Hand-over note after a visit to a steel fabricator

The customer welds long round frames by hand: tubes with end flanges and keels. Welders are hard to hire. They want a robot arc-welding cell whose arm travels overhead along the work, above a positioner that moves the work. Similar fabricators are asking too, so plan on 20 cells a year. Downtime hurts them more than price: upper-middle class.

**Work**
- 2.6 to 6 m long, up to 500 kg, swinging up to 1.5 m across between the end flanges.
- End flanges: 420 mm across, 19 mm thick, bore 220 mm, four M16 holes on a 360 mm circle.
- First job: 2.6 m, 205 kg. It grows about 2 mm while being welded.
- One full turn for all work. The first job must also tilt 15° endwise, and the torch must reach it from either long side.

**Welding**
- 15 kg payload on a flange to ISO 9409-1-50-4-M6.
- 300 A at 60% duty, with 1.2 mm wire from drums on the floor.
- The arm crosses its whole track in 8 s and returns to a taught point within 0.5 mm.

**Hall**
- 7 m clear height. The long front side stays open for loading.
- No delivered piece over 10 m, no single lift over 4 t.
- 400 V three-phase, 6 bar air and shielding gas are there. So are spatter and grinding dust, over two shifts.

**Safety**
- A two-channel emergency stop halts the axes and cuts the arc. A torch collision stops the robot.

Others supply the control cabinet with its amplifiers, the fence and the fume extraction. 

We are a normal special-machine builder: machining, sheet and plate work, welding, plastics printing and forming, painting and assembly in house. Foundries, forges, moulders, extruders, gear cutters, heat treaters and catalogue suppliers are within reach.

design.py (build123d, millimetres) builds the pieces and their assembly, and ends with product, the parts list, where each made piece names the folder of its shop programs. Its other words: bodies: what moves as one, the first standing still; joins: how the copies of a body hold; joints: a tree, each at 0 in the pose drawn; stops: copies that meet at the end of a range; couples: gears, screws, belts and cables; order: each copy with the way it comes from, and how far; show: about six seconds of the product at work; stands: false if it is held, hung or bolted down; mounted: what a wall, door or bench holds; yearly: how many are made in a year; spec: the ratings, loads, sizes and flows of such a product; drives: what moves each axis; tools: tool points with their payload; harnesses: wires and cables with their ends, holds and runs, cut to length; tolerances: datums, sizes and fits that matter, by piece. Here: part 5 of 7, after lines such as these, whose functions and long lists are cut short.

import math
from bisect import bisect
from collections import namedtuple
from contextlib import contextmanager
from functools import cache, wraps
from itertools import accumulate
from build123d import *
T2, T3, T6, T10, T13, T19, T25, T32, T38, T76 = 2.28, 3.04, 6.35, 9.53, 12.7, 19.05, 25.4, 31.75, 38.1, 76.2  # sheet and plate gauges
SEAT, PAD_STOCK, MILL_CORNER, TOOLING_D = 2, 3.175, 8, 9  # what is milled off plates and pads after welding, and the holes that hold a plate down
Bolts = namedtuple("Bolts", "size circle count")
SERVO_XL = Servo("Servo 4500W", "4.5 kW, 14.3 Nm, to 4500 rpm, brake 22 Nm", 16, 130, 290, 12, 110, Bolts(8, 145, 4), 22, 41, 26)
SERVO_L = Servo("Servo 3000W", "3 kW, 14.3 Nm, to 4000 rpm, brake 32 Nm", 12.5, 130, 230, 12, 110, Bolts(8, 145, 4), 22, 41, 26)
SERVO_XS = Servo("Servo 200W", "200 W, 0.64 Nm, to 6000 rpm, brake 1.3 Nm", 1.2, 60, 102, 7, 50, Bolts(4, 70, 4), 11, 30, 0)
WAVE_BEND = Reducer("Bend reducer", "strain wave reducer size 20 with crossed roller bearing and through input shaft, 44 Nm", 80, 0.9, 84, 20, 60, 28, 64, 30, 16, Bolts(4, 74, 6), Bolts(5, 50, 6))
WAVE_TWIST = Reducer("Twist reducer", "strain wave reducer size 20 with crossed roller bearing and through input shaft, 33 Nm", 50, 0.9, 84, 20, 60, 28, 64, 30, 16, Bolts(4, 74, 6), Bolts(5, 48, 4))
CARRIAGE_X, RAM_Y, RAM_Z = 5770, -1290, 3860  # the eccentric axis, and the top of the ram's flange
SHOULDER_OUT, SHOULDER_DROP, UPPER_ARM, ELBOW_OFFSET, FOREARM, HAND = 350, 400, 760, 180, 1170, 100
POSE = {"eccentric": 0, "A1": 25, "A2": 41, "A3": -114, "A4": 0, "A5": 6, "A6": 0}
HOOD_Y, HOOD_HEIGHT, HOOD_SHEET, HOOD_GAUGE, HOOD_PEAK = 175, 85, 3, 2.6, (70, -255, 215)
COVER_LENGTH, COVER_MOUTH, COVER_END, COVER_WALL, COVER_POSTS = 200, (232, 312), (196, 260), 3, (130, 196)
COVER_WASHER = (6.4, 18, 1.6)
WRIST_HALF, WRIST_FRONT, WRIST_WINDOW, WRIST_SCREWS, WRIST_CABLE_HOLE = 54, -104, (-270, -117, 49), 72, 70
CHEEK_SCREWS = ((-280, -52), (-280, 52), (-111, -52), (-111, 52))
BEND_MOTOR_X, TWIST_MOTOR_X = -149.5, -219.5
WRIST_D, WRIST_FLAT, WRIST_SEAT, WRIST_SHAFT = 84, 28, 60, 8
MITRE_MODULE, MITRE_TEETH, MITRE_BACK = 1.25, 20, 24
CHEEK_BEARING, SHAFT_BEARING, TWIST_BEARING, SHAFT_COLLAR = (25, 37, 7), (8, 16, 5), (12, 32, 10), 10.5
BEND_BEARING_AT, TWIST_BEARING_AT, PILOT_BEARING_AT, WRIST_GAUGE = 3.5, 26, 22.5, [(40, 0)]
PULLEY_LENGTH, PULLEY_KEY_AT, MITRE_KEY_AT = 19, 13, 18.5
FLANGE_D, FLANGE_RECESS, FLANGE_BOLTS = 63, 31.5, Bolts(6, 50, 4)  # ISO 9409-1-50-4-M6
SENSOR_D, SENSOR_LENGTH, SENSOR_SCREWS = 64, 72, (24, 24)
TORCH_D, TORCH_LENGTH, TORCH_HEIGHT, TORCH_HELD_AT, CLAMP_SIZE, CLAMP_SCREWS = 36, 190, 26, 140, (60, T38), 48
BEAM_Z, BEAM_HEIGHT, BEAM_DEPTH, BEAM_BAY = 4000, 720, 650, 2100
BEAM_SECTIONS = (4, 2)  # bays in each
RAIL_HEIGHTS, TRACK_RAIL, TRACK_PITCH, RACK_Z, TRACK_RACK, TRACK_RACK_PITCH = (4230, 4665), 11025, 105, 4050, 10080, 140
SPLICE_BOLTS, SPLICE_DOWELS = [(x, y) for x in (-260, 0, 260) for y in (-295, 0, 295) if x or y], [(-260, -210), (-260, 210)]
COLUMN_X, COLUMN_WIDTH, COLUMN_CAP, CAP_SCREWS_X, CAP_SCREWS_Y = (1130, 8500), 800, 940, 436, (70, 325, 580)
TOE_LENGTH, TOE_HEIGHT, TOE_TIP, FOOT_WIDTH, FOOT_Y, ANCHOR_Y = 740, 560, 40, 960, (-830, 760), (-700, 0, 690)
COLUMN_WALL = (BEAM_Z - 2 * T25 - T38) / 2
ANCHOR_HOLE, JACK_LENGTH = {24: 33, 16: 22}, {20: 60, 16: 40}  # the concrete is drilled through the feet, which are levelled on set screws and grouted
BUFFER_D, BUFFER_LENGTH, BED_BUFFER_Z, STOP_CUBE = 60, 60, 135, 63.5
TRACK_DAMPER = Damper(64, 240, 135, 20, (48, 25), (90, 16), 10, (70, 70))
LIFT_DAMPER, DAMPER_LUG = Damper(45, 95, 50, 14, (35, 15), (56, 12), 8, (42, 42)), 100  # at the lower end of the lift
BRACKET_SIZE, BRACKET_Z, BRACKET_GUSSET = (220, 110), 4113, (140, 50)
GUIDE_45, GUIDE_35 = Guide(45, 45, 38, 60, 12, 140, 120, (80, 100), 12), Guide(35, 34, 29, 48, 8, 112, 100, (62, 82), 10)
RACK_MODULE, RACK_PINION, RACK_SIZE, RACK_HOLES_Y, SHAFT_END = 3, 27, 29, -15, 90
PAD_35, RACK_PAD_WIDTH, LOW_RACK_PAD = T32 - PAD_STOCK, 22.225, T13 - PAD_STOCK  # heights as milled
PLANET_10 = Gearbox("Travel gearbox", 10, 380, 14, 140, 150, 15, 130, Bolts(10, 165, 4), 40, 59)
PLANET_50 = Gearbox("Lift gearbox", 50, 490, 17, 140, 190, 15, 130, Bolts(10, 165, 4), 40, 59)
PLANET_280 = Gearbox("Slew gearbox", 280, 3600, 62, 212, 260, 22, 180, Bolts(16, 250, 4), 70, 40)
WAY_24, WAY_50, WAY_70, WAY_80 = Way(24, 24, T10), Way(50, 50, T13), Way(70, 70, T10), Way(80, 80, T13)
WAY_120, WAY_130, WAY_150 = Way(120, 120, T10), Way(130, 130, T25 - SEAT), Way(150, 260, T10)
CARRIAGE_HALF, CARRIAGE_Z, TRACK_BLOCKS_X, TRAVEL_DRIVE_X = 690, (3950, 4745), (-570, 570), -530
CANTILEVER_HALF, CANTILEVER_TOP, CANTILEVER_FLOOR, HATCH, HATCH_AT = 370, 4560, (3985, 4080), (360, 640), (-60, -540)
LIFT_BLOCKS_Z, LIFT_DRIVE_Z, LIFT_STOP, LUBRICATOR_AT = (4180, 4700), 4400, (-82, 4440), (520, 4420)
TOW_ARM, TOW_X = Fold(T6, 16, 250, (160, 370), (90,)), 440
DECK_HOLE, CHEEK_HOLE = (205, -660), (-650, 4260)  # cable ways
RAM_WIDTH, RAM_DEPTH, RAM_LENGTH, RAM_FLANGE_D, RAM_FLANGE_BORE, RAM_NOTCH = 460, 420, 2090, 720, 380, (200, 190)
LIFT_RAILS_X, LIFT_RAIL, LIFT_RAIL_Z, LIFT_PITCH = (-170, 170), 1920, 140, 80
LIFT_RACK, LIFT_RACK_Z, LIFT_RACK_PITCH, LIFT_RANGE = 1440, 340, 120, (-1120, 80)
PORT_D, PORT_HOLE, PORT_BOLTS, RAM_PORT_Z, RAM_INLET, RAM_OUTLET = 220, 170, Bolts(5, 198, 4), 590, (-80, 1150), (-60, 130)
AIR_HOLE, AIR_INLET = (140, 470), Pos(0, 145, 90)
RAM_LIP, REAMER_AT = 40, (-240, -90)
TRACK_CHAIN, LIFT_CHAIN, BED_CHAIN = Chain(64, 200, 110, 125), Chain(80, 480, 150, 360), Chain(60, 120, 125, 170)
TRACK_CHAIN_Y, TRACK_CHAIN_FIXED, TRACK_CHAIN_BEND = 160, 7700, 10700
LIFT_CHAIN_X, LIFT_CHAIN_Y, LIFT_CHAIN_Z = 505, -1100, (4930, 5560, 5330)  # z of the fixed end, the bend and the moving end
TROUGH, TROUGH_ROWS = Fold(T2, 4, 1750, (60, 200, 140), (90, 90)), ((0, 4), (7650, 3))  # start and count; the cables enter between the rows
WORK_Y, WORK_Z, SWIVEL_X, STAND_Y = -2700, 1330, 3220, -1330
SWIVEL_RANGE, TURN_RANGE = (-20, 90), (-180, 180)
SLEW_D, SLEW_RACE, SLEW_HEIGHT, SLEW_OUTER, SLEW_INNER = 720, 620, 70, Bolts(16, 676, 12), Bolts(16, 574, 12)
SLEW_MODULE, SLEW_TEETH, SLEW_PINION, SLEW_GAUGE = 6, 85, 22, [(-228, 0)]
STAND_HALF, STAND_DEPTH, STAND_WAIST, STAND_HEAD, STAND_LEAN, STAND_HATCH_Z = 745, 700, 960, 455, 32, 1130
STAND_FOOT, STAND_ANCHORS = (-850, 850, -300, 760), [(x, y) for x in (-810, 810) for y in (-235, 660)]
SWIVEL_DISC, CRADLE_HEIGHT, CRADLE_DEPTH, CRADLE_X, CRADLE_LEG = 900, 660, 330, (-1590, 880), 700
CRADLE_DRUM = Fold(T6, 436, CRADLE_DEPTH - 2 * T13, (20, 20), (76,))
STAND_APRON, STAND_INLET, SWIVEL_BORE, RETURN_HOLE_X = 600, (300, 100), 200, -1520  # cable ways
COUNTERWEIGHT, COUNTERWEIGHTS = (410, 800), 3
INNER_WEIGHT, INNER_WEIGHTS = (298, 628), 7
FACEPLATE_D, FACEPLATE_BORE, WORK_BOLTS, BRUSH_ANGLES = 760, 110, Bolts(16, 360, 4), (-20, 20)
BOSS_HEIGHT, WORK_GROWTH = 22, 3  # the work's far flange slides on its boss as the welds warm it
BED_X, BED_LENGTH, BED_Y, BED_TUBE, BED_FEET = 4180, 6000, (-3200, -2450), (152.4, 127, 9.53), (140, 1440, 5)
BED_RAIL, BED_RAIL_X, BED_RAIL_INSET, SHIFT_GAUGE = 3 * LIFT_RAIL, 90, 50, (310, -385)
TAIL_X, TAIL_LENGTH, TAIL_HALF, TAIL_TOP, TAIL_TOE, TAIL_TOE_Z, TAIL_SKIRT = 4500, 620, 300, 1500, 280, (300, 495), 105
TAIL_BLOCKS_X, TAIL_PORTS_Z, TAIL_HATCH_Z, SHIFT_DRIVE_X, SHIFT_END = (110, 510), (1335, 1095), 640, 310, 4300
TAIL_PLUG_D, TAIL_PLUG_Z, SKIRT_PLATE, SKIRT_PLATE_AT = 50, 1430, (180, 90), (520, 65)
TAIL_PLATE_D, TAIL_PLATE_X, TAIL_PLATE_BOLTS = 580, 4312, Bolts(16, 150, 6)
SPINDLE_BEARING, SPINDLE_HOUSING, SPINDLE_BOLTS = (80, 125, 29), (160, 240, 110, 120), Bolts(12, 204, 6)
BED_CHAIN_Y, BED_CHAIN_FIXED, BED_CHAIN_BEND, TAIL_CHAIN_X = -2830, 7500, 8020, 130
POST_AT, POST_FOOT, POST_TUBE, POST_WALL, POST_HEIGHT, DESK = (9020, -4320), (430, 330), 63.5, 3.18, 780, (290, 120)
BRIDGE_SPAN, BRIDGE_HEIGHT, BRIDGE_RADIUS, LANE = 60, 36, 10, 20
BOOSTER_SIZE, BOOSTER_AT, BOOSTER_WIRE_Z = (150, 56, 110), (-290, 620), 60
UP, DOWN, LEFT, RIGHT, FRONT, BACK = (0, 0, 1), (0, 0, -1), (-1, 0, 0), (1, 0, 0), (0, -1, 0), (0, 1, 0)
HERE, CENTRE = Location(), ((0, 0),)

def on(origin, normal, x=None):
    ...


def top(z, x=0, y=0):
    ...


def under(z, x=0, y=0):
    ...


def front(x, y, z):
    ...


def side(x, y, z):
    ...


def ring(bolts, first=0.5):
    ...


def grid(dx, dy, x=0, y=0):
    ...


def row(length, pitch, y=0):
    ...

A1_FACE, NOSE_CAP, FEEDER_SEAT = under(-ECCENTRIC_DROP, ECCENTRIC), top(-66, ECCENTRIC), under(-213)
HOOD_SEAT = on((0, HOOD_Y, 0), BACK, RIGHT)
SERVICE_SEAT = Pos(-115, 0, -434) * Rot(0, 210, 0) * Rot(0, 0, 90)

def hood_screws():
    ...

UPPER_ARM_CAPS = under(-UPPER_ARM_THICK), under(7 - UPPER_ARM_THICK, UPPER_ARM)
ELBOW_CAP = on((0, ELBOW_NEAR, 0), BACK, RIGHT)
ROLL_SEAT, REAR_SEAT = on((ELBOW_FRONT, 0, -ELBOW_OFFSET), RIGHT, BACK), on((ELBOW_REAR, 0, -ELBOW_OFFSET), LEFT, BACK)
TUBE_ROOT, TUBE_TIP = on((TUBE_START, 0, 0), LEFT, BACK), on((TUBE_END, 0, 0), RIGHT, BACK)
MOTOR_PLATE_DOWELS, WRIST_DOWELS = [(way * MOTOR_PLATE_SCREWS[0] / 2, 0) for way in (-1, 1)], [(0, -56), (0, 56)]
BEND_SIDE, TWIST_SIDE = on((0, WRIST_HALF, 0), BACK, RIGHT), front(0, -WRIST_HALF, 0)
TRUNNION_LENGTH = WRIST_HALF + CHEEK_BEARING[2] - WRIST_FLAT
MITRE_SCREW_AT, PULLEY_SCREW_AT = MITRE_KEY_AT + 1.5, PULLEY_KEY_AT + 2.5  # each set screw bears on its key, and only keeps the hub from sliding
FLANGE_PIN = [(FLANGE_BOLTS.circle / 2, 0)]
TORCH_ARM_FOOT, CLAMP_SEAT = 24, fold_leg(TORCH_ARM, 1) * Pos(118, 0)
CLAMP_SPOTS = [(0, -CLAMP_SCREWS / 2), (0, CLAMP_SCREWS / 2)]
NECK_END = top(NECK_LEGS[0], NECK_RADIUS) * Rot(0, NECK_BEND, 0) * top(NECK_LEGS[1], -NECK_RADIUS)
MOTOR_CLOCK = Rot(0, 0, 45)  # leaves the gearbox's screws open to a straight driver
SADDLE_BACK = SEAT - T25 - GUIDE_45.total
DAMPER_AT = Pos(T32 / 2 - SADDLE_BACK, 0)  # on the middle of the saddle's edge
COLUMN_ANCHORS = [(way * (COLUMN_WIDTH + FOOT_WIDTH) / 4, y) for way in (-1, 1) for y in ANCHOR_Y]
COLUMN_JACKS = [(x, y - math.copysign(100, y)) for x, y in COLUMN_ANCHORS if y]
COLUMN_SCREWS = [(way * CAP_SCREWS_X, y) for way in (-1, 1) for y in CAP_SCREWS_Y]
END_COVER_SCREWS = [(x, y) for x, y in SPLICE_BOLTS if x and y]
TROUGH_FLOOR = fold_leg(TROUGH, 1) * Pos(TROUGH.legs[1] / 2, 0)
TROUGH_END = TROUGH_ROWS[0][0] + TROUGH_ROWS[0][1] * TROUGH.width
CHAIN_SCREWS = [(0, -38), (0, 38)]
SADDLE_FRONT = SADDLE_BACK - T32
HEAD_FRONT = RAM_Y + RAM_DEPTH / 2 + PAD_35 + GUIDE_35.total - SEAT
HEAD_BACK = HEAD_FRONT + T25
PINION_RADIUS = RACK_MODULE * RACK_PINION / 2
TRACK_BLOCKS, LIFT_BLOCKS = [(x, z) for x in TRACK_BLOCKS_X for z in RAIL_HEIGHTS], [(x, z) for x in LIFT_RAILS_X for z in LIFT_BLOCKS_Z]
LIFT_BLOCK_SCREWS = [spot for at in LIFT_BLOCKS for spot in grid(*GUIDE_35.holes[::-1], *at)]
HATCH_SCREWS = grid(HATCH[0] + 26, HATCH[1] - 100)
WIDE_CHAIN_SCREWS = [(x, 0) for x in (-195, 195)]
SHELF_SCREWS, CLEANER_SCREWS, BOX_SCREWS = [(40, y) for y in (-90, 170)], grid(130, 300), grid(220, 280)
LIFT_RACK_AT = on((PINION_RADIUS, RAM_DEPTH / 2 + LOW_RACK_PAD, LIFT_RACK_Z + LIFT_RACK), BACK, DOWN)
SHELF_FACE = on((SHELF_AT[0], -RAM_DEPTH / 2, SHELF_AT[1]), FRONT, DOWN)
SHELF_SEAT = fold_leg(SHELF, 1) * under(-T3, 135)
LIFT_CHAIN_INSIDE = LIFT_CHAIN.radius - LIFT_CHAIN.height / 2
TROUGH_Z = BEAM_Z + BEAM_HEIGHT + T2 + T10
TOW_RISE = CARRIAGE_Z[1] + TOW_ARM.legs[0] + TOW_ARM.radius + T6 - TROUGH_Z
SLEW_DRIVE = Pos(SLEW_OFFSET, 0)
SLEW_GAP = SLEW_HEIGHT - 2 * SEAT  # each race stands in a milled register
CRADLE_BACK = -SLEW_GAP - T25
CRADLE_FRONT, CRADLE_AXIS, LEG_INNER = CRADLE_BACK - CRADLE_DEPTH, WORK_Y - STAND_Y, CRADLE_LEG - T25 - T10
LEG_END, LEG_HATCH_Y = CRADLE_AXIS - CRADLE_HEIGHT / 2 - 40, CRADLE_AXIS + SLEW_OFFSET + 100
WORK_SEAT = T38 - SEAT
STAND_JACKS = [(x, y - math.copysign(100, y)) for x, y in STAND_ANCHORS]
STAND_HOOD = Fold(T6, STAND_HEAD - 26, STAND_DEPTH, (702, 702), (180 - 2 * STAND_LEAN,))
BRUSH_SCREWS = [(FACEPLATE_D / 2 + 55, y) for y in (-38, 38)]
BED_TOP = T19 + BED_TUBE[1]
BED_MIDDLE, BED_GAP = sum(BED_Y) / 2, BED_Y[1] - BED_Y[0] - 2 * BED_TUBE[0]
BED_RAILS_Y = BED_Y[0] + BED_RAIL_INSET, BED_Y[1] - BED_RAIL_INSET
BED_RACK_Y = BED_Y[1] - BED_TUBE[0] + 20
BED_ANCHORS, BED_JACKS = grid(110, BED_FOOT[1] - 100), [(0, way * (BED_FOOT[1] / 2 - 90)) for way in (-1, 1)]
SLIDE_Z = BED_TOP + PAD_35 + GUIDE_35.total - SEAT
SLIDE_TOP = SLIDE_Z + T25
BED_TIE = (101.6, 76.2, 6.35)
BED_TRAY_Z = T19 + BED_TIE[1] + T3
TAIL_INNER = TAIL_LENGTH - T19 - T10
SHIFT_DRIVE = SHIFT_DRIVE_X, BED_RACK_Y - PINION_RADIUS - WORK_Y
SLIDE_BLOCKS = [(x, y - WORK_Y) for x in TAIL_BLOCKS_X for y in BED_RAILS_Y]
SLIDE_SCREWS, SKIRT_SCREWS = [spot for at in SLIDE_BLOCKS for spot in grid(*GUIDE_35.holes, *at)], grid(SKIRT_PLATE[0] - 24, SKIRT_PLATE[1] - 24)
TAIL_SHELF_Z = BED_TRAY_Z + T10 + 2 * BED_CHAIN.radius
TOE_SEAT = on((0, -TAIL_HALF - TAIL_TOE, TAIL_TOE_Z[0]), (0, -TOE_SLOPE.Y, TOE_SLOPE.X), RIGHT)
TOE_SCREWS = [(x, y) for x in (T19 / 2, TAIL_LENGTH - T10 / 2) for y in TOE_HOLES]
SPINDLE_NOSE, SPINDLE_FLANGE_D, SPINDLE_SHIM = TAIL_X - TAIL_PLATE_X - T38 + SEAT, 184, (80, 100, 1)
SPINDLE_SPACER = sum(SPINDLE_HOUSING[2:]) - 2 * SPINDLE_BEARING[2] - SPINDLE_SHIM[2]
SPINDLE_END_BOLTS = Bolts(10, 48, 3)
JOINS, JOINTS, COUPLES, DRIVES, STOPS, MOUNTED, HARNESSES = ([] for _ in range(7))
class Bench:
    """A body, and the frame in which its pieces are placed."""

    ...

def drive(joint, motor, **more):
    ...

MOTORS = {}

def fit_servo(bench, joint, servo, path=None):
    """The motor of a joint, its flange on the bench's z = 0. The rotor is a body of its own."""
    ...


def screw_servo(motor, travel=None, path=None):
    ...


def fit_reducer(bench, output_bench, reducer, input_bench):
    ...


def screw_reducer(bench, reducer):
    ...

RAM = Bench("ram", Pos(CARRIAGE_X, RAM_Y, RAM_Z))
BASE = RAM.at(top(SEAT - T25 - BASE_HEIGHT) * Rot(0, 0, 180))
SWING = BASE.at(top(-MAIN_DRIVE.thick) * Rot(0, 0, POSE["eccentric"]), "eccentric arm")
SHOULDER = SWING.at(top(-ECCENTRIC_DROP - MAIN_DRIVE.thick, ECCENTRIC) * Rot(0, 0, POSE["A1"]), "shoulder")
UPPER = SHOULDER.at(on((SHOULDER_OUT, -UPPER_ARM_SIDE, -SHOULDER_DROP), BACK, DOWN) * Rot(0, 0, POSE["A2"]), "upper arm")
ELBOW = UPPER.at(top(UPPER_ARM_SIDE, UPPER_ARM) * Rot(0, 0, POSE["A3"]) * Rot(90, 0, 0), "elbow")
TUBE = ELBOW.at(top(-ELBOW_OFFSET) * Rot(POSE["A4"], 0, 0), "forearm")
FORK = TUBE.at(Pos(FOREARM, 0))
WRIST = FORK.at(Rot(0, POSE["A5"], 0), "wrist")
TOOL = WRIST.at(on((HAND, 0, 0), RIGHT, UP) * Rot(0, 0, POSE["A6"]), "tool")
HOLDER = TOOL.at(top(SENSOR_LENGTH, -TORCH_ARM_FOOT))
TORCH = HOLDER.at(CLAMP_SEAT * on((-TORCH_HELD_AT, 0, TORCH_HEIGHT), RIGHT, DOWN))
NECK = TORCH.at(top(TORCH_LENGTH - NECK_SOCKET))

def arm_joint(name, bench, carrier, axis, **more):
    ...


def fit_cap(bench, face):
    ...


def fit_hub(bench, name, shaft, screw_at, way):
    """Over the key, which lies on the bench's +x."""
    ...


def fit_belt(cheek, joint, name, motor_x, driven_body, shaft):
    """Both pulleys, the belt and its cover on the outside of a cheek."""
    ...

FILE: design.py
def fit_wrist():
    arm_joint("A5", WRIST, TUBE, BACK, after={"A6": 90})  # the wrist folds right back once the torch's hose is turned to its side
    arm_joint("A6", TOOL, WRIST, UP)
    TUBE.dowels(6, 16, TUBE_TIP, WRIST_DOWELS, "Forearm-1")
    FORK.put("Wrist housing", way=RIGHT, travel=30)
    FORK.screws(6, 30, side(WRIST_WINDOW[0] - 3, 0, 0), grid(WRIST_SCREWS, WRIST_SCREWS), 220)
    bend_side, twist_side = FORK.at(BEND_SIDE), FORK.at(TWIST_SIDE)
    trunnion_side, along = WRIST.at(front(0, -WRIST_FLAT, 0)), WRIST.at(Rot(0, 90, 0))
    mitre_shaft, driven_gear = FORK.at(front(0, 0, 0), "mitre shaft"), along.at(Rot(0, 0, 180 / MITRE_TEETH - POSE["A5"]), "A6 input")
    bend_seat, bend_flange, twist_seat, twist_flange = bend_side.at(under(0)), WRIST.at(BEND_SIDE * under(0)), along.at(top(WRIST_SEAT)), TOOL.at(top(WRIST_SEAT - HAND))
    with bend_side.group("bend cheek", travel=130):
        cheek = bend_side.put("Bend cheek")
        _, race = bend_side.bearing("Input bearing", "A5 input", top(BEND_BEARING_AT), DOWN, cheek)
        _, bend_output, bend_input = fit_reducer(bend_seat, bend_flange, WAVE_BEND, bend_seat.at(HERE, "A5 input"))
        JOINS.append([race, bend_input, "glue"])
        screw_reducer(bend_seat, WAVE_BEND)
        bend_flange.bearing("Input bearing", "A5 input", top(PILOT_BEARING_AT), UP, bend_output, bend_input)
        wrist = along.put("Wrist body", way=FRONT)
        with trunnion_side.group("trunnion"):
            trunnion = trunnion_side.put("Trunnion")
            races = [trunnion_side.bearing("Mitre bearing", mitre_shaft.body, top(z), way, trunnion)[1] for z, way in ((-3, DOWN), (TRUNNION_LENGTH - SHAFT_BEARING[2], UP))]
            shaft = mitre_shaft.put("Mitre shaft", glue=races)
            mitre_shaft.key(WRIST_SHAFT, MITRE_KEY_AT, shaft)
            driver = fit_hub(mitre_shaft, "Mitre gear", WRIST_SHAFT, MITRE_SCREW_AT, DOWN)
        trunnion_side.screws(WAVE_BEND.out_bolts.size, 65, top(4), ring(WAVE_BEND.out_bolts, 0)[1:])
        with twist_seat.group("twist reducer"):
            _, twist_output, twist_input = fit_reducer(twist_seat, twist_flange, WAVE_TWIST, driven_gear.at(top(WRIST_SEAT)))
            twist_flange.bearing("Input bearing", driven_gear.body, top(PILOT_BEARING_AT), UP, twist_output, twist_input)
            race, _ = along.bearing("Twist bearing", driven_gear.body, top(TWIST_BEARING_AT), DOWN, shaft=twist_input)
            JOINS.append([race, wrist, "glue"])
            driven_gear.key(WRIST_SHAFT, MITRE_KEY_AT, twist_input)
            driven = fit_hub(driven_gear, "Mitre gear", WRIST_SHAFT, MITRE_SCREW_AT, DOWN)
        screw_reducer(twist_seat, WAVE_TWIST)
        screw_servo(fit_servo(bend_side.at(top(0, BEND_MOTOR_X) * Rot(0, 0, -90)), "A5", SERVO_XS))
    bend_side.screws(5, 20, top(T10), CHEEK_SCREWS)
    with twist_side.group("twist cheek", travel=130):
        cheek = twist_side.put("Twist cheek")
        twist_side.bearing("Cheek bearing", WRIST.body, HERE, DOWN, cheek, trunnion)
        screw_servo(fit_servo(twist_side.at(top(0, TWIST_MOTOR_X) * Rot(0, 0, -90)), "A6", SERVO_XS))
    twist_side.screws(5, 20, top(T10), CHEEK_SCREWS)
    mitre_shaft.joint(mitre_shaft.body, "hinge", WRIST.body, mitre_shaft.body)
    COUPLES.append({"follows": "A5 input", "drive": "A5", "ratio": WAVE_BEND.ratio, "between": [bend_input, bend_output], "unit": True})
    COUPLES.append({"follows": "A6 input", "drive": "A6", "ratio": -WAVE_TWIST.ratio, "between": [twist_input, twist_output], "unit": True})
    COUPLES.append({"follows": mitre_shaft.body, "drive": "A6 input", "ratio": -1, "between": [driver, driven]})
    fit_belt(bend_side, "A5", "Bend belt", BEND_MOTOR_X, "A5 input", bend_input)
    fit_belt(twist_side, "A6", "Twist belt", TWIST_MOTOR_X, mitre_shaft.body, shaft)
    drive("A5", MOTORS["A5"])
    drive("A6", MOTORS["A6"], **{"with": "A5"})
    flange = TOOL.put("Tool flange", travel=20)
    TOOL.screws(5, 16, top(-6), ring(WAVE_TWIST.out_bolts, 0)[1:])
    TOOL.dowels(6, 12, HERE, FLANGE_PIN, flange)


def fit_torch():
    TOOL.put("Shock sensor", travel=20)
    TOOL.screws(FLANGE_BOLTS.size, 20, top(10), ring(FLANGE_BOLTS))
    HOLDER.put("Torch arm", travel=20)
    HOLDER.screws(5, 16, top(T6, TORCH_ARM_FOOT), ring(Bolts(5, SENSOR_SCREWS[0], 4)))
    seat = HOLDER.at(CLAMP_SEAT)
    lower = seat.put("Torch clamp", travel=20)
    seat.dowels(6, 16, top((TORCH_HEIGHT - TORCH_D / 2) / 2), CENTRE, lower)
    with seat.group("torch", travel=60):
        torch, liner = TORCH.place("Torch body"), NECK.place("Neck liner")
        TORCH.step([torch, NECK.place("Torch neck"), NECK.place("Neck sleeve"), liner])
        NECK.at(NECK_END).put("Contact tip", travel=30, press=liner)  # the hose pack's own liner keeps it in its seat
        NECK.at(NECK_END).put("Gas nozzle")
    seat.put("Torch clamp", under(2 * TORCH_HEIGHT), travel=30)  # the halves stay apart, so the screws squeeze the torch
    seat.screws(5, 60, top(2 * TORCH_HEIGHT), CLAMP_SPOTS)


def close_arm():
    for bench, face in ((SWING, NOSE_CAP), (SHOULDER, SERVICE_SEAT), *((UPPER, face) for face in UPPER_ARM_CAPS), (ELBOW, ELBOW_CAP)):
        fit_cap(bench, face)
    SHOULDER.at(HOOD_SEAT).put("Shoulder hood", travel=60)
    SHOULDER.screws(5, 10, HOOD_SEAT * top(HOOD_GAUGE), hood_screws())
    ELBOW.at(REAR_SEAT).put("Motor cover", travel=COVER_LENGTH + 10)
    ELBOW.put_all("Cover washer", REAR_SEAT * top(COVER_LENGTH), grid(*COVER_POSTS), 10)
    ELBOW.screws(6, 16, REAR_SEAT * top(COVER_LENGTH + COVER_WASHER[2]), grid(*COVER_POSTS))


FRAME = Bench("frame")
BOOSTER = FRAME.at(on((COLUMN_X[1] + BOOSTER_AT[0], BEAM_DEPTH + T10, BOOSTER_AT[1]), BACK, RIGHT))
CARRIAGE = Bench("carriage", Pos(CARRIAGE_X, 0, 0))
LUBRICATOR = CARRIAGE.at(front(LUBRICATOR_AT[0], SADDLE_FRONT, LUBRICATOR_AT[1]))
PARKED = {"travel": 4000}  # the arm is clear of the positioner
TRAVEL_ROOM = T38 + TRACK_DAMPER.flange[1] + TRACK_DAMPER.rod + CARRIAGE_HALF
TRAVEL_RANGE = (TRAVEL_ROOM - CARRIAGE_X, TRACK_RAIL - TRAVEL_ROOM - CARRIAGE_X)


def fit_guide(bench, name, guide, length, pitch, block_body, blocks_at):
    """A rail with its blocks; they are slid on from its left end once its screws are in."""
    bench.step([bench.place(f"{name} rail")])
    bench.screws(guide.rail_screw, {12: 40, 8: 30}[guide.rail_screw], top(guide.height - guide.rail_screw - 4), row(length, pitch), 2 * guide.total)
    for x in sorted(blocks_at, reverse=True):
        bench.at(HERE, block_body).put(f"{name} block", Pos(x, 0), LEFT, x + guide.block_length)


def screw_blocks(bench, screws, blocks, path):
    bench.screws(GUIDE_35.block_screw, 40, HERE, screws, path=path)
    for x, y in blocks:
        bench.put("Grease nipple", Pos(x, y), path=path(x, y))


def fit_rack(bench, name, length, pitch):
    copy = bench.put(name, travel=50)
    bench.screws(8, 30, top(RACK_SIZE - 8), row(length, pitch, RACK_HOLES_Y))
    return copy


def fit_trim(bench, way):
    bench.step([bench.place(f"Edge trim {way.d}")], in_place="wound")  # pushed on round the edge from one end


def screw_path(path, clear):
    """A drive's screws take its way, once they are clear of its far end."""
    return path and (lambda x, y: [(dx, -dy, max(-dz, clear) if k == 0 else -dz) for k, (dx, dy, dz) in enumerate(path)])


def fit_pinion_drive(bench, joint, gearbox, servo, pinion_name, mate, ratio, path=None):
    """Gearbox, pinion and motor; z = 0 is the gearbox's seat."""
    turning, motor_side = bench.at(HERE, f"{joint} pinion"), bench.at(top(-gearbox.length) * MOTOR_CLOCK)
    motor_path = path and [tuple((MOTOR_CLOCK.inverse() * Pos(move)).position) for move in path]
    with bench.group(f"{joint} gearbox", DOWN, 120, path):
        output, sleeve = turning.place(f"{gearbox.name} output"), bench.at(MOTOR_CLOCK, f"{joint} rotor").place(f"{gearbox.name} input")
        bench.step([bench.place(f"{gearbox.name} case"), output, sleeve])
        pinion = turning.put(pinion_name, top(gearbox.shoulder), press=output)  # keyed, and shrunk on at 170 C
    bench.screws(gearbox.bolts.size, {10: 35, 16: 45}[gearbox.bolts.size], under(-gearbox.flange), ring(gearbox.bolts), path=screw_path(path, gearbox.length))
    motor = fit_servo(motor_side, joint, servo, motor_path)
    screw_servo(motor, path=screw_path(motor_path, servo.length + 50))
    JOINS.append([sleeve, motor.rotor, "press"])  # a key, and the gearbox's own clamping hub
    bench.joint(turning.body, "hinge", bench.body, turning.body)
    COUPLES.append({"follows": turning.body, "drive": joint, "ratio": ratio, "between": [pinion, mate]})
    COUPLES.append({"follows": f"{joint} rotor", "drive": turning.body, "ratio": gearbox.ratio, "between": [sleeve, output], "unit": True})
    drive(joint, motor)


def fit_rack_drive(bench, joint, gearbox, servo, rack_copy, along, path=None):
    """The rack lies on the bench's -x side; the pinion runs along it as the joint advances."""
    hand = sum(a * b for a, b in zip(bench.way(BACK), along))
    fit_pinion_drive(bench, joint, gearbox, servo, "Rack pinion", rack_copy, hand * math.degrees(1 / PINION_RADIUS), path)


def fit_columns():
    slope = math.degrees(math.atan2(TOE_HEIGHT - TOE_TIP, TOE_LENGTH))
    left, right = -COLUMN_WIDTH / 2, COLUMN_WIDTH / 2 - T13
    for number, x in enumerate(COLUMN_X, 1):
        column = FRAME.at(Pos(x, 0))
        with column.group(f"column {number}"):
            foot = column.put("Column foot")
            below = [foot] * 4
            for z in (T38, T38 + COLUMN_WALL):
                back = column.put("Column face", front(left, BEAM_DEPTH, z), weld=below[0])
                sides = [column.put("Column side", side(at, T13, z), weld=[back, under_it]) for at, under_it in zip((left, right), below[1:3])]
                column.put("Column diaphragm", top(z + TOE_HEIGHT, 0, BEAM_DEPTH / 2), FRONT, weld=[back, *sides])
                below = [back, *sides, column.put("Column face", front(left, T13, z), FRONT, weld=[*sides, below[3]])]
                if z == T38:
                    cheeks = [column.put("Toe cheek", side(at, 0, z), FRONT, weld=[foot, below[3]]) for at in (left, right)]
                    column.put("Toe plate", Pos(left, -TOE_LENGTH, z + TOE_TIP) * Rot(slope, 0, 0), weld=cheeks)
            column.put("Column cap", top(BEAM_Z - 2 * T25), weld=below)
            if x == COLUMN_X[1]:
                for name, z, wall in (("column foot", 1100, "Column face-5"), ("column middle", 2700, back)):
                    weld_bridge(name, column, on((0, BEAM_DEPTH, z), BACK, UP), wall)
                for name, at in (("robot plug", 65), ("track plug", 200)):
                    fit_coupling(name, column, on((at, BEAM_DEPTH, 650), BACK, UP), "Column face-5")
                BOOSTER.put("Screw pad", top(-T10), travel=20, weld="Column face-5")
                BOOSTER.put("Wire booster", travel=20)
                BOOSTER.screws(6, 12, top(4), CHAIN_SCREWS)
        column.set_screw(20, JACK_LENGTH[20], HERE, COLUMN_JACKS)
        MOUNTED.extend([foot, *column.put_all("Column anchor", top(T38), COLUMN_ANCHORS, 80)])


def weld_beam_section(start, bays, first):
    middle, length, floor, roof, back, webs, ribs = (BEAM_DEPTH / 2, BEAM_Z + BEAM_HEIGHT / 2), bays * BEAM_BAY, [], [], [], [], []
    places, stations = [start + k * BEAM_BAY for k in range(bays)], [start + x for x, _ in row(length, BEAM_BAY / 2)]
    for k, x in enumerate(places):
        floor.append(FRAME.put("Beam flange", Pos(x, T13, BEAM_Z), weld=floor[-1:]))
        back.append(FRAME.put("Beam web", front(x, BEAM_DEPTH, BEAM_Z), BACK, weld=[floor[-1], *back[-1:]]))
        webs.append(FRAME.put("Beam web", front(x, T13, BEAM_Z), FRONT, weld=[floor[-1], *webs[-1:]]))
        ribs += [FRAME.put("Beam diaphragm", side(at - T10 / 2, *middle), travel=BEAM_HEIGHT, weld=[floor[-1], back[-1], webs[-1]]) for at in stations[2 * k:2 * k + 2]]
    FRAME.put("Beam end plate" if first else "Splice plate", side(start, *middle), LEFT, weld=[floor[0], back[0], webs[0]])
    FRAME.put("Tapped splice plate", side(start + length - T25, *middle), RIGHT, weld=[floor[-1], back[-1], webs[-1]])
    for k, x in enumerate([start + T25, *(at + T10 / 2 for at in stations)]):
        before = max(k - 1, 0)
        FRAME.put("Beam stringer" if 0 < k < len(ribs) else "End stringer", Pos(x, T13, RAIL_HEIGHTS[0] - T10 / 2), travel=BEAM_HEIGHT, weld=ribs[before:k + 1] + webs[before // 2:k // 2 + 1])
    for k, x in enumerate(places):
        roof.append(FRAME.put("Beam flange", Pos(x, T13, BEAM_Z + BEAM_HEIGHT - T13), weld=[back[k], webs[k], *roof[-1:]]))
        for name, z in (*(("Track pad", z) for z in RAIL_HEIGHTS), ("Rack pad", RACK_Z + RACK_HOLES_Y)):
            FRAME.put(name, front(x, 0, z), FRONT, weld=webs[k])
    for k, x in enumerate(places):
        for seat in (column + way * CAP_SCREWS_X for column in COLUMN_X for way in (-1, 1)):
            if x < seat < x + BEAM_BAY:
                FRAME.put("Beam seat", Pos(seat, 0, BEAM_Z - T25) * Rot(0, 0, 90), DOWN, weld=floor[k])
        if x < TRACK_CHAIN_FIXED < x + BEAM_BAY:
            weld_bridge("trough", FRAME, Pos(TRACK_CHAIN_FIXED - 90, TRACK_CHAIN_Y, BEAM_Z + BEAM_HEIGHT), roof[k])
            weld_bridge("beam top", FRAME, on((TRACK_CHAIN_FIXED - 300, 480, BEAM_Z + BEAM_HEIGHT), UP, LEFT), roof[k])
        if x < COLUMN_X[1] < x + BEAM_BAY:
            weld_bridge("beam back", FRAME, on((COLUMN_X[1], BEAM_DEPTH, middle[1]), BACK, UP), back[k])
    return webs, roof


def fit_beam():
    webs, roofs, middle = [], [], (BEAM_DEPTH / 2, BEAM_Z + BEAM_HEIGHT / 2)
    for number, bays in enumerate(BEAM_SECTIONS):
        if number:
            FRAME.dowels(20, 40, side(len(webs) * BEAM_BAY, *middle), SPLICE_DOWELS, "Tapped splice plate-1")
        with FRAME.group(f"beam section {number + 1}", path=[(30, 0, 0), (0, 0, BEAM_HEIGHT + 100)]):
            front_webs, roof = weld_beam_section(len(webs) * BEAM_BAY, bays, number == 0)
        webs, roofs = webs + front_webs, roofs + roof
    for x in COLUMN_X:
        FRAME.screws(20, 50, under(BEAM_Z - 2 * T25, x), [(dx, -y) for dx, y in COLUMN_SCREWS])
    FRAME.screws(20, 50, side(BEAM_SECTIONS[0] * BEAM_BAY + T25, *middle), SPLICE_BOLTS, path=lambda x, y: [(0, 0, 80), (40 - x, 0, 0), (0, 40 - y, 0), (0, 0, BEAM_SECTIONS[1] * BEAM_BAY)])
    FRAME.put("Beam end cover", side(len(webs) * BEAM_BAY, *middle), RIGHT)
    FRAME.screws(20, 30, side(len(webs) * BEAM_BAY + T6, *middle), END_COVER_SCREWS)
    for x in (start + (k + 0.5) * TROUGH.width for start, count in TROUGH_ROWS for k in range(count)):
        channel = FRAME.put("Chain trough", on((x, TRACK_CHAIN_Y, BEAM_Z + BEAM_HEIGHT), DOWN, BACK) * TROUGH_FLOOR.inverse(), weld=roofs[int(x / BEAM_BAY)])
        if abs(x - TRACK_CHAIN_FIXED) < TROUGH.width / 2:
            FRAME.put("Screw pad", Pos(TRACK_CHAIN_FIXED, TRACK_CHAIN_Y, TROUGH_Z - T10), weld=channel)
    for way in (-1, 1):
        FRAME.put("Glide skid", front(TROUGH_END, TRACK_CHAIN_Y + way * (TRACK_CHAIN.width - T10) / 2 + T10 / 2, BEAM_Z + BEAM_HEIGHT), weld=roofs[int(TROUGH_END / BEAM_BAY)])
    for z in RAIL_HEIGHTS:
        fit_guide(FRAME.at(front(0, -T25, z)), "Track", GUIDE_45, TRACK_RAIL, TRACK_PITCH, CARRIAGE.body, [CARRIAGE_X + x for x in TRACK_BLOCKS_X])
    fit_rack(FRAME.at(front(0, -T25, RACK_Z)), "Track rack", TRACK_RACK, TRACK_RACK_PITCH)
    for x, way, web, end in ((0, RIGHT, webs[0], TRAVEL_RANGE[0]), (TRACK_RAIL, LEFT, webs[-1], TRAVEL_RANGE[1])):
        bracket = FRAME.at(on((x, 0, BRACKET_Z), way, FRONT))
        plate = bracket.put("Buffer bracket", way=RIGHT, weld=web)
        bracket.put("Bracket gusset", on((0, -T25 / 2, T38), BACK, UP), RIGHT, weld=[web, plate])
        seat = bracket.at(DAMPER_AT * top(T38))
        STOPS.append({"joint": "travel", "at": end, "between": ["Saddle plate-1", seat.put("Shock absorber")]})
        seat.screws(TRACK_DAMPER.screw, 40, top(TRACK_DAMPER.flange[1]), grid(*TRACK_DAMPER.screws))


def fit_carriage():
    CARRIAGE.at(Pos(0, SADDLE_BACK, RAIL_HEIGHTS[0])).joint("travel", "slide", FRAME.body, CARRIAGE.body, TRAVEL_RANGE, RIGHT)
    slope = math.degrees(math.atan2(CANTILEVER_FLOOR[0] - CANTILEVER_FLOOR[1], SADDLE_FRONT - HEAD_BACK))
    with CARRIAGE.group("carriage", FRONT):
        saddle = CARRIAGE.put("Saddle plate", front(0, SADDLE_BACK, 0))
        cheeks = [CARRIAGE.put("Cantilever cheek", side(x, 0, 0), FRONT, weld=saddle) for x in (-CANTILEVER_HALF - T13, CANTILEVER_HALF)]
        CARRIAGE.put("Cantilever floor", Pos(-CANTILEVER_HALF, HEAD_BACK, CANTILEVER_FLOOR[1]) * Rot(slope, 0, 0), FRONT, weld=cheeks)
        deck = CARRIAGE.put("Cantilever deck", top(CANTILEVER_TOP - T13), FRONT, weld=[saddle, *cheeks])
        head = CARRIAGE.put("Head plate", front(0, HEAD_BACK, 0), FRONT, weld=[deck, *cheeks])
        for z in (CANTILEVER_FLOOR[1], CANTILEVER_TOP - T13):
            CARRIAGE.put("Saddle rib", Pos(CANTILEVER_HALF + T13, SADDLE_FRONT, z), RIGHT, weld=[saddle, cheeks[1]])
        CARRIAGE.put("Saddle rib", on((-CANTILEVER_HALF - T13, SADDLE_FRONT, CANTILEVER_TOP), DOWN, LEFT), LEFT, weld=[saddle, cheeks[0]])
        bracket = CARRIAGE.put("Chain bracket", front(0, LIFT_CHAIN_Y + LIFT_CHAIN_INSIDE, 0), weld=deck)
        tow_arm = CARRIAGE.put("Tow arm", on((TOW_X, SADDLE_FRONT, CARRIAGE_Z[1]), BACK, UP), weld=saddle)
        CARRIAGE.put("Stop block", on((LIFT_STOP[0], HEAD_FRONT, LIFT_STOP[1]), UP, FRONT), FRONT, weld=head)
        weld_bridge("tow arm", CARRIAGE, on((TOW_X - 90, TRACK_CHAIN_Y, TROUGH_Z + TOW_RISE), UP, LEFT), tow_arm)
        weld_bridge("left cheek", CARRIAGE, on((-CANTILEVER_HALF - T13, -420, 4350), LEFT, BACK), cheeks[0])
        weld_bridge("deck", CARRIAGE, on((290, -480, CANTILEVER_TOP), UP, FRONT), deck)
        weld_bridge("chain bracket", CARRIAGE, on((LIFT_CHAIN_X - 80, LIFT_CHAIN_Y + LIFT_CHAIN_INSIDE, LIFT_CHAIN_Z[0] - 90), BACK, UP), bracket)
    for x, z in TRACK_BLOCKS:
        CARRIAGE.screws(GUIDE_45.block_screw, 50, front(x, SADDLE_FRONT, z), grid(*GUIDE_45.holes))
    fit_rack_drive(CARRIAGE.at(on((TRAVEL_DRIVE_X, SADDLE_FRONT, RACK_Z + PINION_RADIUS), BACK, UP)), "travel", PLANET_10, SERVO_XL, "Track rack-1", RIGHT)
    fit_trim(CARRIAGE.at(top(CANTILEVER_TOP - T13, *DECK_HOLE)), WAY_80)
    for x in (-CANTILEVER_HALF - T13, CANTILEVER_HALF):
        fit_trim(CARRIAGE.at(side(x, *CHEEK_HOLE)), WAY_50)
    LUBRICATOR.put("Lubricator")
    LUBRICATOR.screws(6, 20, top(8), [(-65, 0), (65, 0)])

def fit_ram():
    RAM.at(Pos(0, RAM_DEPTH / 2 + PAD_35, LIFT_BLOCKS_Z[0] - RAM_Z)).joint("lift", "slide", CARRIAGE.body, RAM.body, LIFT_RANGE, after=PARKED)
    back_y, stop_z = RAM_DEPTH / 2, LIFT_STOP[1] - RAM_Z
    upper_lug = RAM.at(on((LIFT_STOP[0], back_y, stop_z + STOP_CUBE / 2 + LIFT_DAMPER.rod + LIFT_DAMPER.flange[1] - LIFT_RANGE[0]), DOWN, BACK))
    lower_lug = RAM.at(on((LIFT_STOP[0], back_y, stop_z - STOP_CUBE / 2 - BUFFER_LENGTH - LIFT_RANGE[1]), UP, BACK))
    pads = [on((x, back_y, LIFT_RAIL_Z + LIFT_RAIL), BACK, DOWN) for x in LIFT_RAILS_X]
    chain_seat = front(0, LIFT_CHAIN_Y - RAM_Y - LIFT_CHAIN_INSIDE, LIFT_CHAIN_Z[2] - RAM_Z)
    with RAM.group("ram", FRONT, 700):
        flange = RAM.put("Ram flange", top(-T25))
        back = RAM.put("Ram back", front(0, back_y, 0), weld=flange)
        sides = [RAM.put(name, side(x, 0, 0), weld=[flange, back]) for name, x in (("Ram left side", -RAM_WIDTH / 2), ("Ram right side", RAM_WIDTH / 2 - T10))]
        for name, z in (("ram", 880), ("ram foot", 420)):
            weld_bridge(name, RAM, on((0, back_y - T10, z), FRONT, DOWN), back)
        fit_coupling("robot base", RAM, on((-LANE, back_y - T10, RAM_PORT_Z), FRONT, DOWN), back)
        weld_bridge("ram side", RAM, on((-RAM_WIDTH / 2, -120, 1250), LEFT, DOWN), sides[0])
        face = RAM.put("Ram front", front(0, T10 - back_y, 0), weld=[flange, *sides])
        RAM.put("Ram lip", Pos(-RAM_NOTCH[0] / 2, -back_y - RAM_LIP, RAM_LENGTH - RAM_NOTCH[1] - T10), FRONT, weld=face)
        arm = RAM.put("Chain arm", chain_seat * top(-T10), RIGHT, weld=sides[1])
        weld_bridge("chain arm", RAM, chain_seat * Pos(LIFT_CHAIN_X - 80, -90) * Rot(0, 0, -90), arm)
        for pad in pads:
            RAM.put("Lift pad", pad, BACK, weld=back)
        RAM.put("Low rack pad", LIFT_RACK_AT * top(-LOW_RACK_PAD, 0, RACK_HOLES_Y), BACK, weld=back)
        upper_lug.put("Absorber lug", way=RIGHT, weld=back)
        lower_lug.put("Stop block", way=RIGHT, weld=back)
        seat = upper_lug.at(top(0, STOP_CUBE / 2))
        absorber = seat.put("Lift shock absorber", travel=LIFT_DAMPER.body)
        seat.screws(LIFT_DAMPER.screw, 25, top(LIFT_DAMPER.flange[1]), grid(*LIFT_DAMPER.screws))
        buffer = lower_lug.put("Buffer", top(STOP_CUBE / 2, STOP_CUBE / 2), travel=25)
        for stop, end in zip((absorber, buffer), LIFT_RANGE):
            STOPS.append({"joint": "lift", "at": end, "between": [stop, "Stop block-1"]})
        for pad in pads:
            fit_guide(RAM.at(pad * top(PAD_35)), "Lift", GUIDE_35, LIFT_RAIL, LIFT_PITCH, CARRIAGE.body, [RAM_Z + LIFT_RAIL_Z + LIFT_RAIL - z for z in LIFT_BLOCKS_Z])
        rack_copy = fit_rack(RAM.at(LIFT_RACK_AT), "Lift rack", LIFT_RACK, LIFT_RACK_PITCH)
    screw_blocks(CARRIAGE.at(on((0, HEAD_BACK, 0), BACK, LEFT)), LIFT_BLOCK_SCREWS, LIFT_BLOCKS, lambda x, z: [(0, 0, 190), (-x, 0, 0), (0, 700, 0)])
    fit_rack_drive(CARRIAGE.at(on((0, HEAD_BACK, LIFT_DRIVE_Z), FRONT, LEFT)), "lift", PLANET_50, SERVO_XL, rack_copy, DOWN, [(0, 0, -240), (0, -300, 0)])
    fit_trim(RAM.at(side(RAM_WIDTH / 2 - T10, *RAM_INLET)), WAY_150)
    fit_trim(RAM.at(front(AIR_HOLE[0], T10 - back_y, AIR_HOLE[1])), WAY_24)
    shelf = RAM.at(SHELF_FACE)
    shelf.put("Cleaner shelf")
    shelf.screws(6, 12, top(T3), SHELF_SCREWS)
    shelf.at(SHELF_SEAT).put("Torch cleaner", travel=100)
    shelf.screws(6, 12, SHELF_SEAT * under(-T3), CLEANER_SCREWS)


def fit_hatch(bench, name="Hatch cover"):
    bench.put(name, travel=20)
    bench.screws(6, 12, top(T3), HATCH_SCREWS)


def fit_port(bench):
    bench.put("Port cover", travel=20)
    bench.screws(PORT_BOLTS.size, 12, top(T3), ring(PORT_BOLTS))


def fit_chain(bench, name, moving_body):
    bench.step([bench.place(f"{name} chain fixed run"), bench.at(HERE, moving_body).place(f"{name} chain moving run")], in_place="threaded")


def fit_track_chains():
    fit_chain(FRAME.at(front(TRACK_CHAIN_FIXED, TRACK_CHAIN_Y, TROUGH_Z)), "Track", CARRIAGE.body)
    FRAME.screws(6, 12, Pos(TRACK_CHAIN_FIXED, TRACK_CHAIN_Y, TROUGH_Z + 4), CHAIN_SCREWS)
    CARRIAGE.screws(6, 10, Pos(TOW_X, TRACK_CHAIN_Y, TROUGH_Z + TOW_RISE + 4), CHAIN_SCREWS)
    inside = LIFT_CHAIN_INSIDE + 4
    fit_chain(CARRIAGE.at(on((LIFT_CHAIN_X, LIFT_CHAIN_Y, LIFT_CHAIN_Z[1]), RIGHT, UP)), "Lift", RAM.body)
    CARRIAGE.screws(6, 12, on((LIFT_CHAIN_X, LIFT_CHAIN_Y + inside, LIFT_CHAIN_Z[0]), BACK, RIGHT), WIDE_CHAIN_SCREWS)
    CARRIAGE.at(HERE, RAM.body).screws(6, 12, front(LIFT_CHAIN_X, LIFT_CHAIN_Y - inside, LIFT_CHAIN_Z[2]), WIDE_CHAIN_SCREWS)


def close_track():
    fit_hatch(CARRIAGE.at(top(CANTILEVER_TOP, *HATCH_AT)))
    fit_port(RAM.at(front(0, -RAM_DEPTH / 2, RAM_PORT_Z)))


STAND = FRAME.at(Pos(SWIVEL_X, STAND_Y, WORK_Z))
CRADLE = STAND.at(HERE, "cradle")
TABLE = CRADLE.at(side(CRADLE_X[0], CRADLE_AXIS, 0), "faceplate")
TAIL = Bench("counter bearing", Pos(TAIL_X, WORK_Y, 0))
POST = FRAME.at(Pos(*POST_AT))
STAND_BACK, LEG_BACK = T25 + STAND_DEPTH + T10, CRADLE_X[0] - CRADLE_LEG


def fit_slewing_ring(bench, joint, moving_body, limits, **more):
    seat = bench.at(top(-SEAT))
    seat.at(top(SLEW_HEIGHT / 2)).joint(joint, "hinge", bench.body, moving_body, limits, **more)
    race = seat.at(HERE, moving_body).place("Slewing inner ring")
    seat.step([seat.place("Slewing outer ring"), race], travel=100)
    seat.screws(SLEW_OUTER.size, 60, top(38), ring(SLEW_OUTER))
    fit_pinion_drive(bench.at(SLEW_DRIVE * top(-T25)), joint, PLANET_280, SERVO_XL, "Slew pinion", race, SLEW_TEETH / SLEW_PINION, [(0, 0, -860)])


def arch(fold, y):
    """Places a rolled plate over the y axis."""
    return Rot(0, fold.angles[0] / 2, 0) * on((fold.legs[0], y, fold.radius + fold.gauge), DOWN, LEFT)


def fit_positioner():
    with STAND.group("positioner stand"):
        foot = STAND.put("Stand foot", top(-WORK_Z))
        aprons = [STAND.put("Stand apron", front(-STAND_HALF - 20, y, T38 - WORK_Z), weld=foot) for y in (T25, T25 + STAND_DEPTH + T13)]
        face = STAND.put("Stand front", front(0, T25, 0), weld=aprons[0])
        weld_bridge("stand wall", STAND, on((300, T25, -600), BACK, UP), face)
        fit_coupling("stand", STAND, on((300 - LANE, T25, -850), BACK, UP), aprons[0])
        walls = [STAND.put("Stand side", side(x, T25, T38 - WORK_Z), weld=[foot, face, *aprons]) for x in (-STAND_HALF, STAND_HALF - T10)]
        hood = STAND.put("Stand hood", arch(STAND_HOOD, T25 + STAND_DEPTH / 2), weld=face)
        STAND.put("Stand back", front(0, STAND_BACK, 0), BACK, weld=[aprons[1], hood, *walls])
    STAND.set_screw(20, JACK_LENGTH[20], top(-WORK_Z), STAND_JACKS)
    MOUNTED.extend([foot, *STAND.put_all("Column anchor", top(T38 - WORK_Z), STAND_ANCHORS, 80)])
    fit_trim(STAND.at(front(0, T25, 0)), WAY_130)
    fit_trim(STAND.at(side(STAND_HALF - T10, T25 + STAND_INLET[0], T38 + STAND_INLET[1] - WORK_Z)), WAY_120)
    fit_slewing_ring(STAND.at(front(0, 0, 0) * Rot(0, 0, -90)), "swivel", CRADLE.body, [-end for end in SWIVEL_RANGE[::-1]], after={"shift": 1500, **PARKED})
    low, high = -CRADLE_HEIGHT / 2, CRADLE_HEIGHT / 2 - T13
    with CRADLE.group("cradle", FRONT):
        plate = CRADLE.put("Swivel disc", front(0, -SLEW_GAP, 0) * Rot(0, 0, -90))
        back = CRADLE.put("Cradle back", front(0, CRADLE_BACK, 0), FRONT, weld=plate)
        flanges = [CRADLE.put("Cradle flange", Pos(CRADLE_X[0], CRADLE_FRONT + T13, z), FRONT, weld=back) for z in (low, high)]
        for angle in (0, 180):
            CRADLE.put("Cradle drum", Rot(0, angle, 0) * arch(CRADLE_DRUM, CRADLE_BACK - CRADLE_DEPTH / 2), FRONT, weld=back)
        for k in range(1, INNER_WEIGHTS + 1):
            CRADLE.put("Inner counterweight", side(CRADLE_X[1] - k * (T76 + 2), CRADLE_BACK - T13 - INNER_WEIGHT[0], low + T13), FRONT, weld=flanges[0])
        weld_bridge("cradle end", CRADLE, on((RETURN_HOLE_X + 280, CRADLE_BACK - T13, 0), FRONT, LEFT), back)
        last = [back, CRADLE.put("Cradle front", front(0, CRADLE_FRONT + T13, 0), FRONT, weld=flanges)]
        face = CRADLE.put("Leg face", side(CRADLE_X[0] - T25, 0, 0), LEFT, weld=last + flanges)
        flanges = [CRADLE.put("Leg flange", Pos(LEG_BACK + T10, LEG_END, z), LEFT, weld=face) for z in (low, -low - T10)]
        ends = [CRADLE.put("Leg end", front(LEG_BACK + T10, y, low + T10), LEFT, weld=[face, *flanges]) for y in (CRADLE_BACK, LEG_END + T6)]
        CRADLE.put("Leg back", side(LEG_BACK, 0, 0), LEFT, weld=flanges + ends)
        for k in range(COUNTERWEIGHTS):
            last = CRADLE.put("Counterweight", side(CRADLE_X[1] + k * T76, CRADLE_FRONT, -COUNTERWEIGHT[1] / 2), RIGHT, weld=last)
    CRADLE.screws(SLEW_INNER.size, 50, front(0, CRADLE_BACK, 0), ring(SLEW_INNER))
    fit_trim(CRADLE.at(front(RETURN_HOLE_X, CRADLE_FRONT + T13, 0)), WAY_80)
    leg = TABLE.at(HERE, CRADLE.body)
    fit_slewing_ring(leg, "turn", TABLE.body, TURN_RANGE)
    TABLE.put("Head faceplate", top(SLEW_GAP))
    TABLE.screws(SLEW_INNER.size, 60, top(SLEW_GAP + T38), ring(SLEW_INNER))
    for angle in BRUSH_ANGLES:
        leg.put("Return brush", Rot(0, 0, angle))
        leg.screws(8, 25, Rot(0, 0, angle) * top(10), BRUSH_SCREWS)
    work = TABLE.at(top(SLEW_GAP + WORK_SEAT))
    work.put("Centring boss")
    work.screws(TAIL_PLATE_BOLTS.size, 50, top(BOSS_HEIGHT), ring(TAIL_PLATE_BOLTS))
    work.put("Workpiece")
    work.screws(WORK_BOLTS.size, 45, top(T19), ring(WORK_BOLTS), path=lambda x, y: [(0, 0, 50), (0, math.copysign(900, y), 0)])


def fit_bed():
    first, pitch, count = BED_FEET
    stations, (width, height, _) = [BED_X + first + k * pitch for k in range(count)], BED_TUBE
    with FRAME.group("bed", FRONT):
        feet = FRAME.put_all("Bed foot", HERE, [(x, BED_MIDDLE) for x in stations])
        beams = [FRAME.put(name, Pos(BED_X, y, T19 + height / 2), weld=feet) for name, y in (("Bed front beam", BED_Y[0] + width / 2), ("Bed rear beam", BED_Y[1] - width / 2))]
        ties = [FRAME.put("Bed tie", Pos(x, BED_Y[0] + width, T19 + BED_TIE[1] / 2) * Rot(0, 0, 90), weld=beams) for x in stations]
        for k, x in enumerate(stations[:-1]):
            deck = FRAME.put("Bed deck", Pos(x, BED_Y[0] + width + 2, BED_TRAY_Z - T3), weld=ties[k:k + 2])
            if x < BED_CHAIN_FIXED < x + pitch:
                FRAME.put("Screw pad", Pos(BED_CHAIN_FIXED, BED_CHAIN_Y, BED_TRAY_Z), weld=deck)
                weld_bridge("bed deck", FRAME, Pos(BED_CHAIN_FIXED - 90, BED_CHAIN_Y, BED_TRAY_Z), deck)
        fit_coupling("bed", FRAME, Pos(BED_CHAIN_FIXED - 360, BED_CHAIN_Y, BED_TRAY_Z), "Bed deck-2")
        for beam, y in zip(beams, BED_RAILS_Y):
            for x in range(0, BED_RAIL, LIFT_RAIL):
                FRAME.put("Bed pad", Pos(BED_X + BED_RAIL_X + x, y, BED_TOP), weld=beam)
        for x in range(0, BED_RAIL, LIFT_RACK):
            FRAME.put("Low rack pad", Pos(BED_X + BED_RAIL_X + x, BED_RACK_Y - RACK_HOLES_Y, BED_TOP), weld=beams[1])
        for x, way in ((BED_X - T6, LEFT), (BED_X + BED_LENGTH, RIGHT)):
            FRAME.put("Bed end plate", side(x, BED_Y[0], T19), way, weld=beams)
    for foot, x in zip(feet, stations):
        FRAME.set_screw(16, JACK_LENGTH[16], Pos(x, BED_MIDDLE), BED_JACKS)
        MOUNTED.extend([foot, *FRAME.put_all("Bed anchor", top(T19, x, BED_MIDDLE), BED_ANCHORS, 50)])
    for y in BED_RAILS_Y:
        fit_guide(FRAME.at(Pos(BED_X + BED_RAIL_X, y, BED_TOP + PAD_35)), "Bed", GUIDE_35, BED_RAIL, LIFT_PITCH, TAIL.body, [TAIL_X + x - BED_X - BED_RAIL_X for x in TAIL_BLOCKS_X])
    fit_rack(FRAME.at(Pos(BED_X + BED_RAIL_X + BED_RAIL, BED_RACK_Y, BED_TOP + LOW_RACK_PAD) * Rot(0, 0, 180)), "Bed rack", BED_RAIL, LIFT_RACK_PITCH)


SHIFT_RANGE = (BED_X + BED_FEET[0] + BUFFER_LENGTH + 35 - TAIL_X, SHIFT_END)  # from buffer to buffer, without the work


def fit_counter_bearing():
    TAIL.at(Pos(TAIL_BLOCKS_X[0], BED_RAILS_Y[1] - WORK_Y, SLIDE_Z)).joint("shift", "slide", FRAME.body, TAIL.body, SHIFT_RANGE, RIGHT)
    spindle, (_, _, out, back) = TAIL.at(on((0, 0, WORK_Z), LEFT, BACK), "tail spindle"), SPINDLE_HOUSING
    housing = spindle.at(HERE, TAIL.body)
    with TAIL.group("counter bearing", path=[(60, 0, 0), (0, 0, 800)]):
        slide = TAIL.put("Slide plate", top(SLIDE_Z))
        walls = [TAIL.put(name, side(x, 0, 0), weld=slide) for name, x in (("Tail bearing wall", 0), ("Tail port wall", TAIL_LENGTH - T10))]
        face = TAIL.put("Tail front", front(T19, T10 - TAIL_HALF, 0), FRONT, weld=walls)
        TAIL.put("Tail back", front(T19, TAIL_HALF, 0), BACK, weld=[slide, *walls])
        TAIL.put("Tail top", top(TAIL_TOP - T10, 0, -TAIL_HALF), weld=walls)
        TAIL.put("Tail skirt", front(0, -TAIL_HALF - TAIL_TOE, TAIL_SKIRT), FRONT, weld=[slide, *walls])
        shelf = TAIL.put("Tail chain shelf", top(TAIL_SHELF_Z - T10, TAIL_LENGTH, BED_CHAIN_Y - WORK_Y), RIGHT, weld=walls[1])
        weld_bridge("tail shelf", TAIL, top(TAIL_SHELF_Z, TAIL_LENGTH + TAIL_CHAIN_X - 84, BED_CHAIN_Y - WORK_Y), shelf)
        with housing.group("tail spindle"):
            seat = housing.put("Spindle housing")
            front_at = out - SPINDLE_BEARING[2]
            spindle.put("Tail spindle", press=housing.bearing("Spindle bearing", spindle.body, top(front_at), UP, seat)[1])
            spindle.put("Spindle spacer", top(front_at - SPINDLE_SPACER), DOWN)
            spindle.put("Spindle shim", top(SPINDLE_BEARING[2] - back), DOWN)
            housing.bearing("Spindle bearing", spindle.body, top(-back), DOWN, seat)
            spindle.put("Spindle end plate", under(-back), DOWN)
            spindle.screws(SPINDLE_END_BOLTS.size, 30, under(-back - T10), ring(SPINDLE_END_BOLTS, 0))
        housing.screws(SPINDLE_BOLTS.size, 40, top(22), ring(SPINDLE_BOLTS))
        plate = spindle.at(top(SPINDLE_NOSE - SEAT))
        plate.put("Tail faceplate")
        plate.put("Centring boss", top(WORK_SEAT))
        plate.screws(TAIL_PLATE_BOLTS.size, 80, top(WORK_SEAT + BOSS_HEIGHT), ring(TAIL_PLATE_BOLTS))
    screw_blocks(TAIL.at(top(SLIDE_TOP)), SLIDE_SCREWS, SLIDE_BLOCKS, lambda x, y: [(0, 0, 115), (0, -y - 700, 0)])
    fit_rack_drive(TAIL.at(on((*SHIFT_DRIVE, SLIDE_TOP), DOWN, FRONT)), "shift", PLANET_50, SERVO_L, "Bed rack-1", RIGHT, [(0, 0, -225), (-500, 0, 0)])
    TAIL.at(TOE_SEAT).put("Toe cover", travel=20)
    TAIL.screws(5, 12, TOE_SEAT * top(T3), TOE_SCREWS)
    TAIL.put("Blanking plug", front(TAIL_LENGTH / 2, -TAIL_HALF, TAIL_PLUG_Z), FRONT, 20, press=face)
    skirt = TAIL.at(front(0, -TAIL_HALF - TAIL_TOE, TAIL_SKIRT) * top(T10, *SKIRT_PLATE_AT))
    skirt.put("Skirt cover", travel=20)
    skirt.screws(5, 12, top(T3), SKIRT_SCREWS)
    spindle.joint(spindle.body, "hinge", TAIL.body, spindle.body)  # a live centre: the weight of the work on its boss turns it, which is no couple here
    for end, x, way, across in ((SHIFT_RANGE[0], -BUFFER_LENGTH, RIGHT, FRONT), (SHIFT_RANGE[1], TAIL_LENGTH + BUFFER_LENGTH, LEFT, BACK)):
        stop = FRAME.at(on((TAIL_X + end + x, BED_Y[0] + BED_TUBE[0] + T76 / 2, BED_TRAY_Z), across, way))
        stop.put("Bed stop", top(-T76 / 2), BACK, weld="Bed front beam-1")
        STOPS.append({"joint": "shift", "at": end, "between": [slide, stop.at(side(0, BED_BUFFER_Z, 0)).put("Buffer", travel=25)]})


def fit_bed_chain():
    fit_chain(FRAME.at(front(BED_CHAIN_BEND, BED_CHAIN_Y, TAIL_SHELF_Z + BED_CHAIN.height / 2 - BED_CHAIN.radius)), "Bed", TAIL.body)
    FRAME.screws(6, 12, Pos(BED_CHAIN_FIXED, BED_CHAIN_Y, BED_TRAY_Z + T10 + 4), CHAIN_SCREWS)
    TAIL.screws(6, 12, Pos(TAIL_LENGTH + TAIL_CHAIN_X, BED_CHAIN_Y - WORK_Y, TAIL_SHELF_Z + 4), CHAIN_SCREWS)


def close_cell():
    fit_hatch(STAND.at(on((0, STAND_BACK, STAND_HATCH_Z - WORK_Z), BACK, RIGHT)), "Blue hatch cover")
    fit_hatch(CRADLE.at(on((LEG_BACK, LEG_HATCH_Y, 0), LEFT, UP)))
    fit_hatch(TAIL.at(on((T19 + TAIL_INNER / 2, TAIL_HALF, TAIL_HATCH_Z), BACK, RIGHT)), "Blue hatch cover")
    for z in TAIL_PORTS_Z:
        fit_port(TAIL.at(side(TAIL_LENGTH, 0, z)))
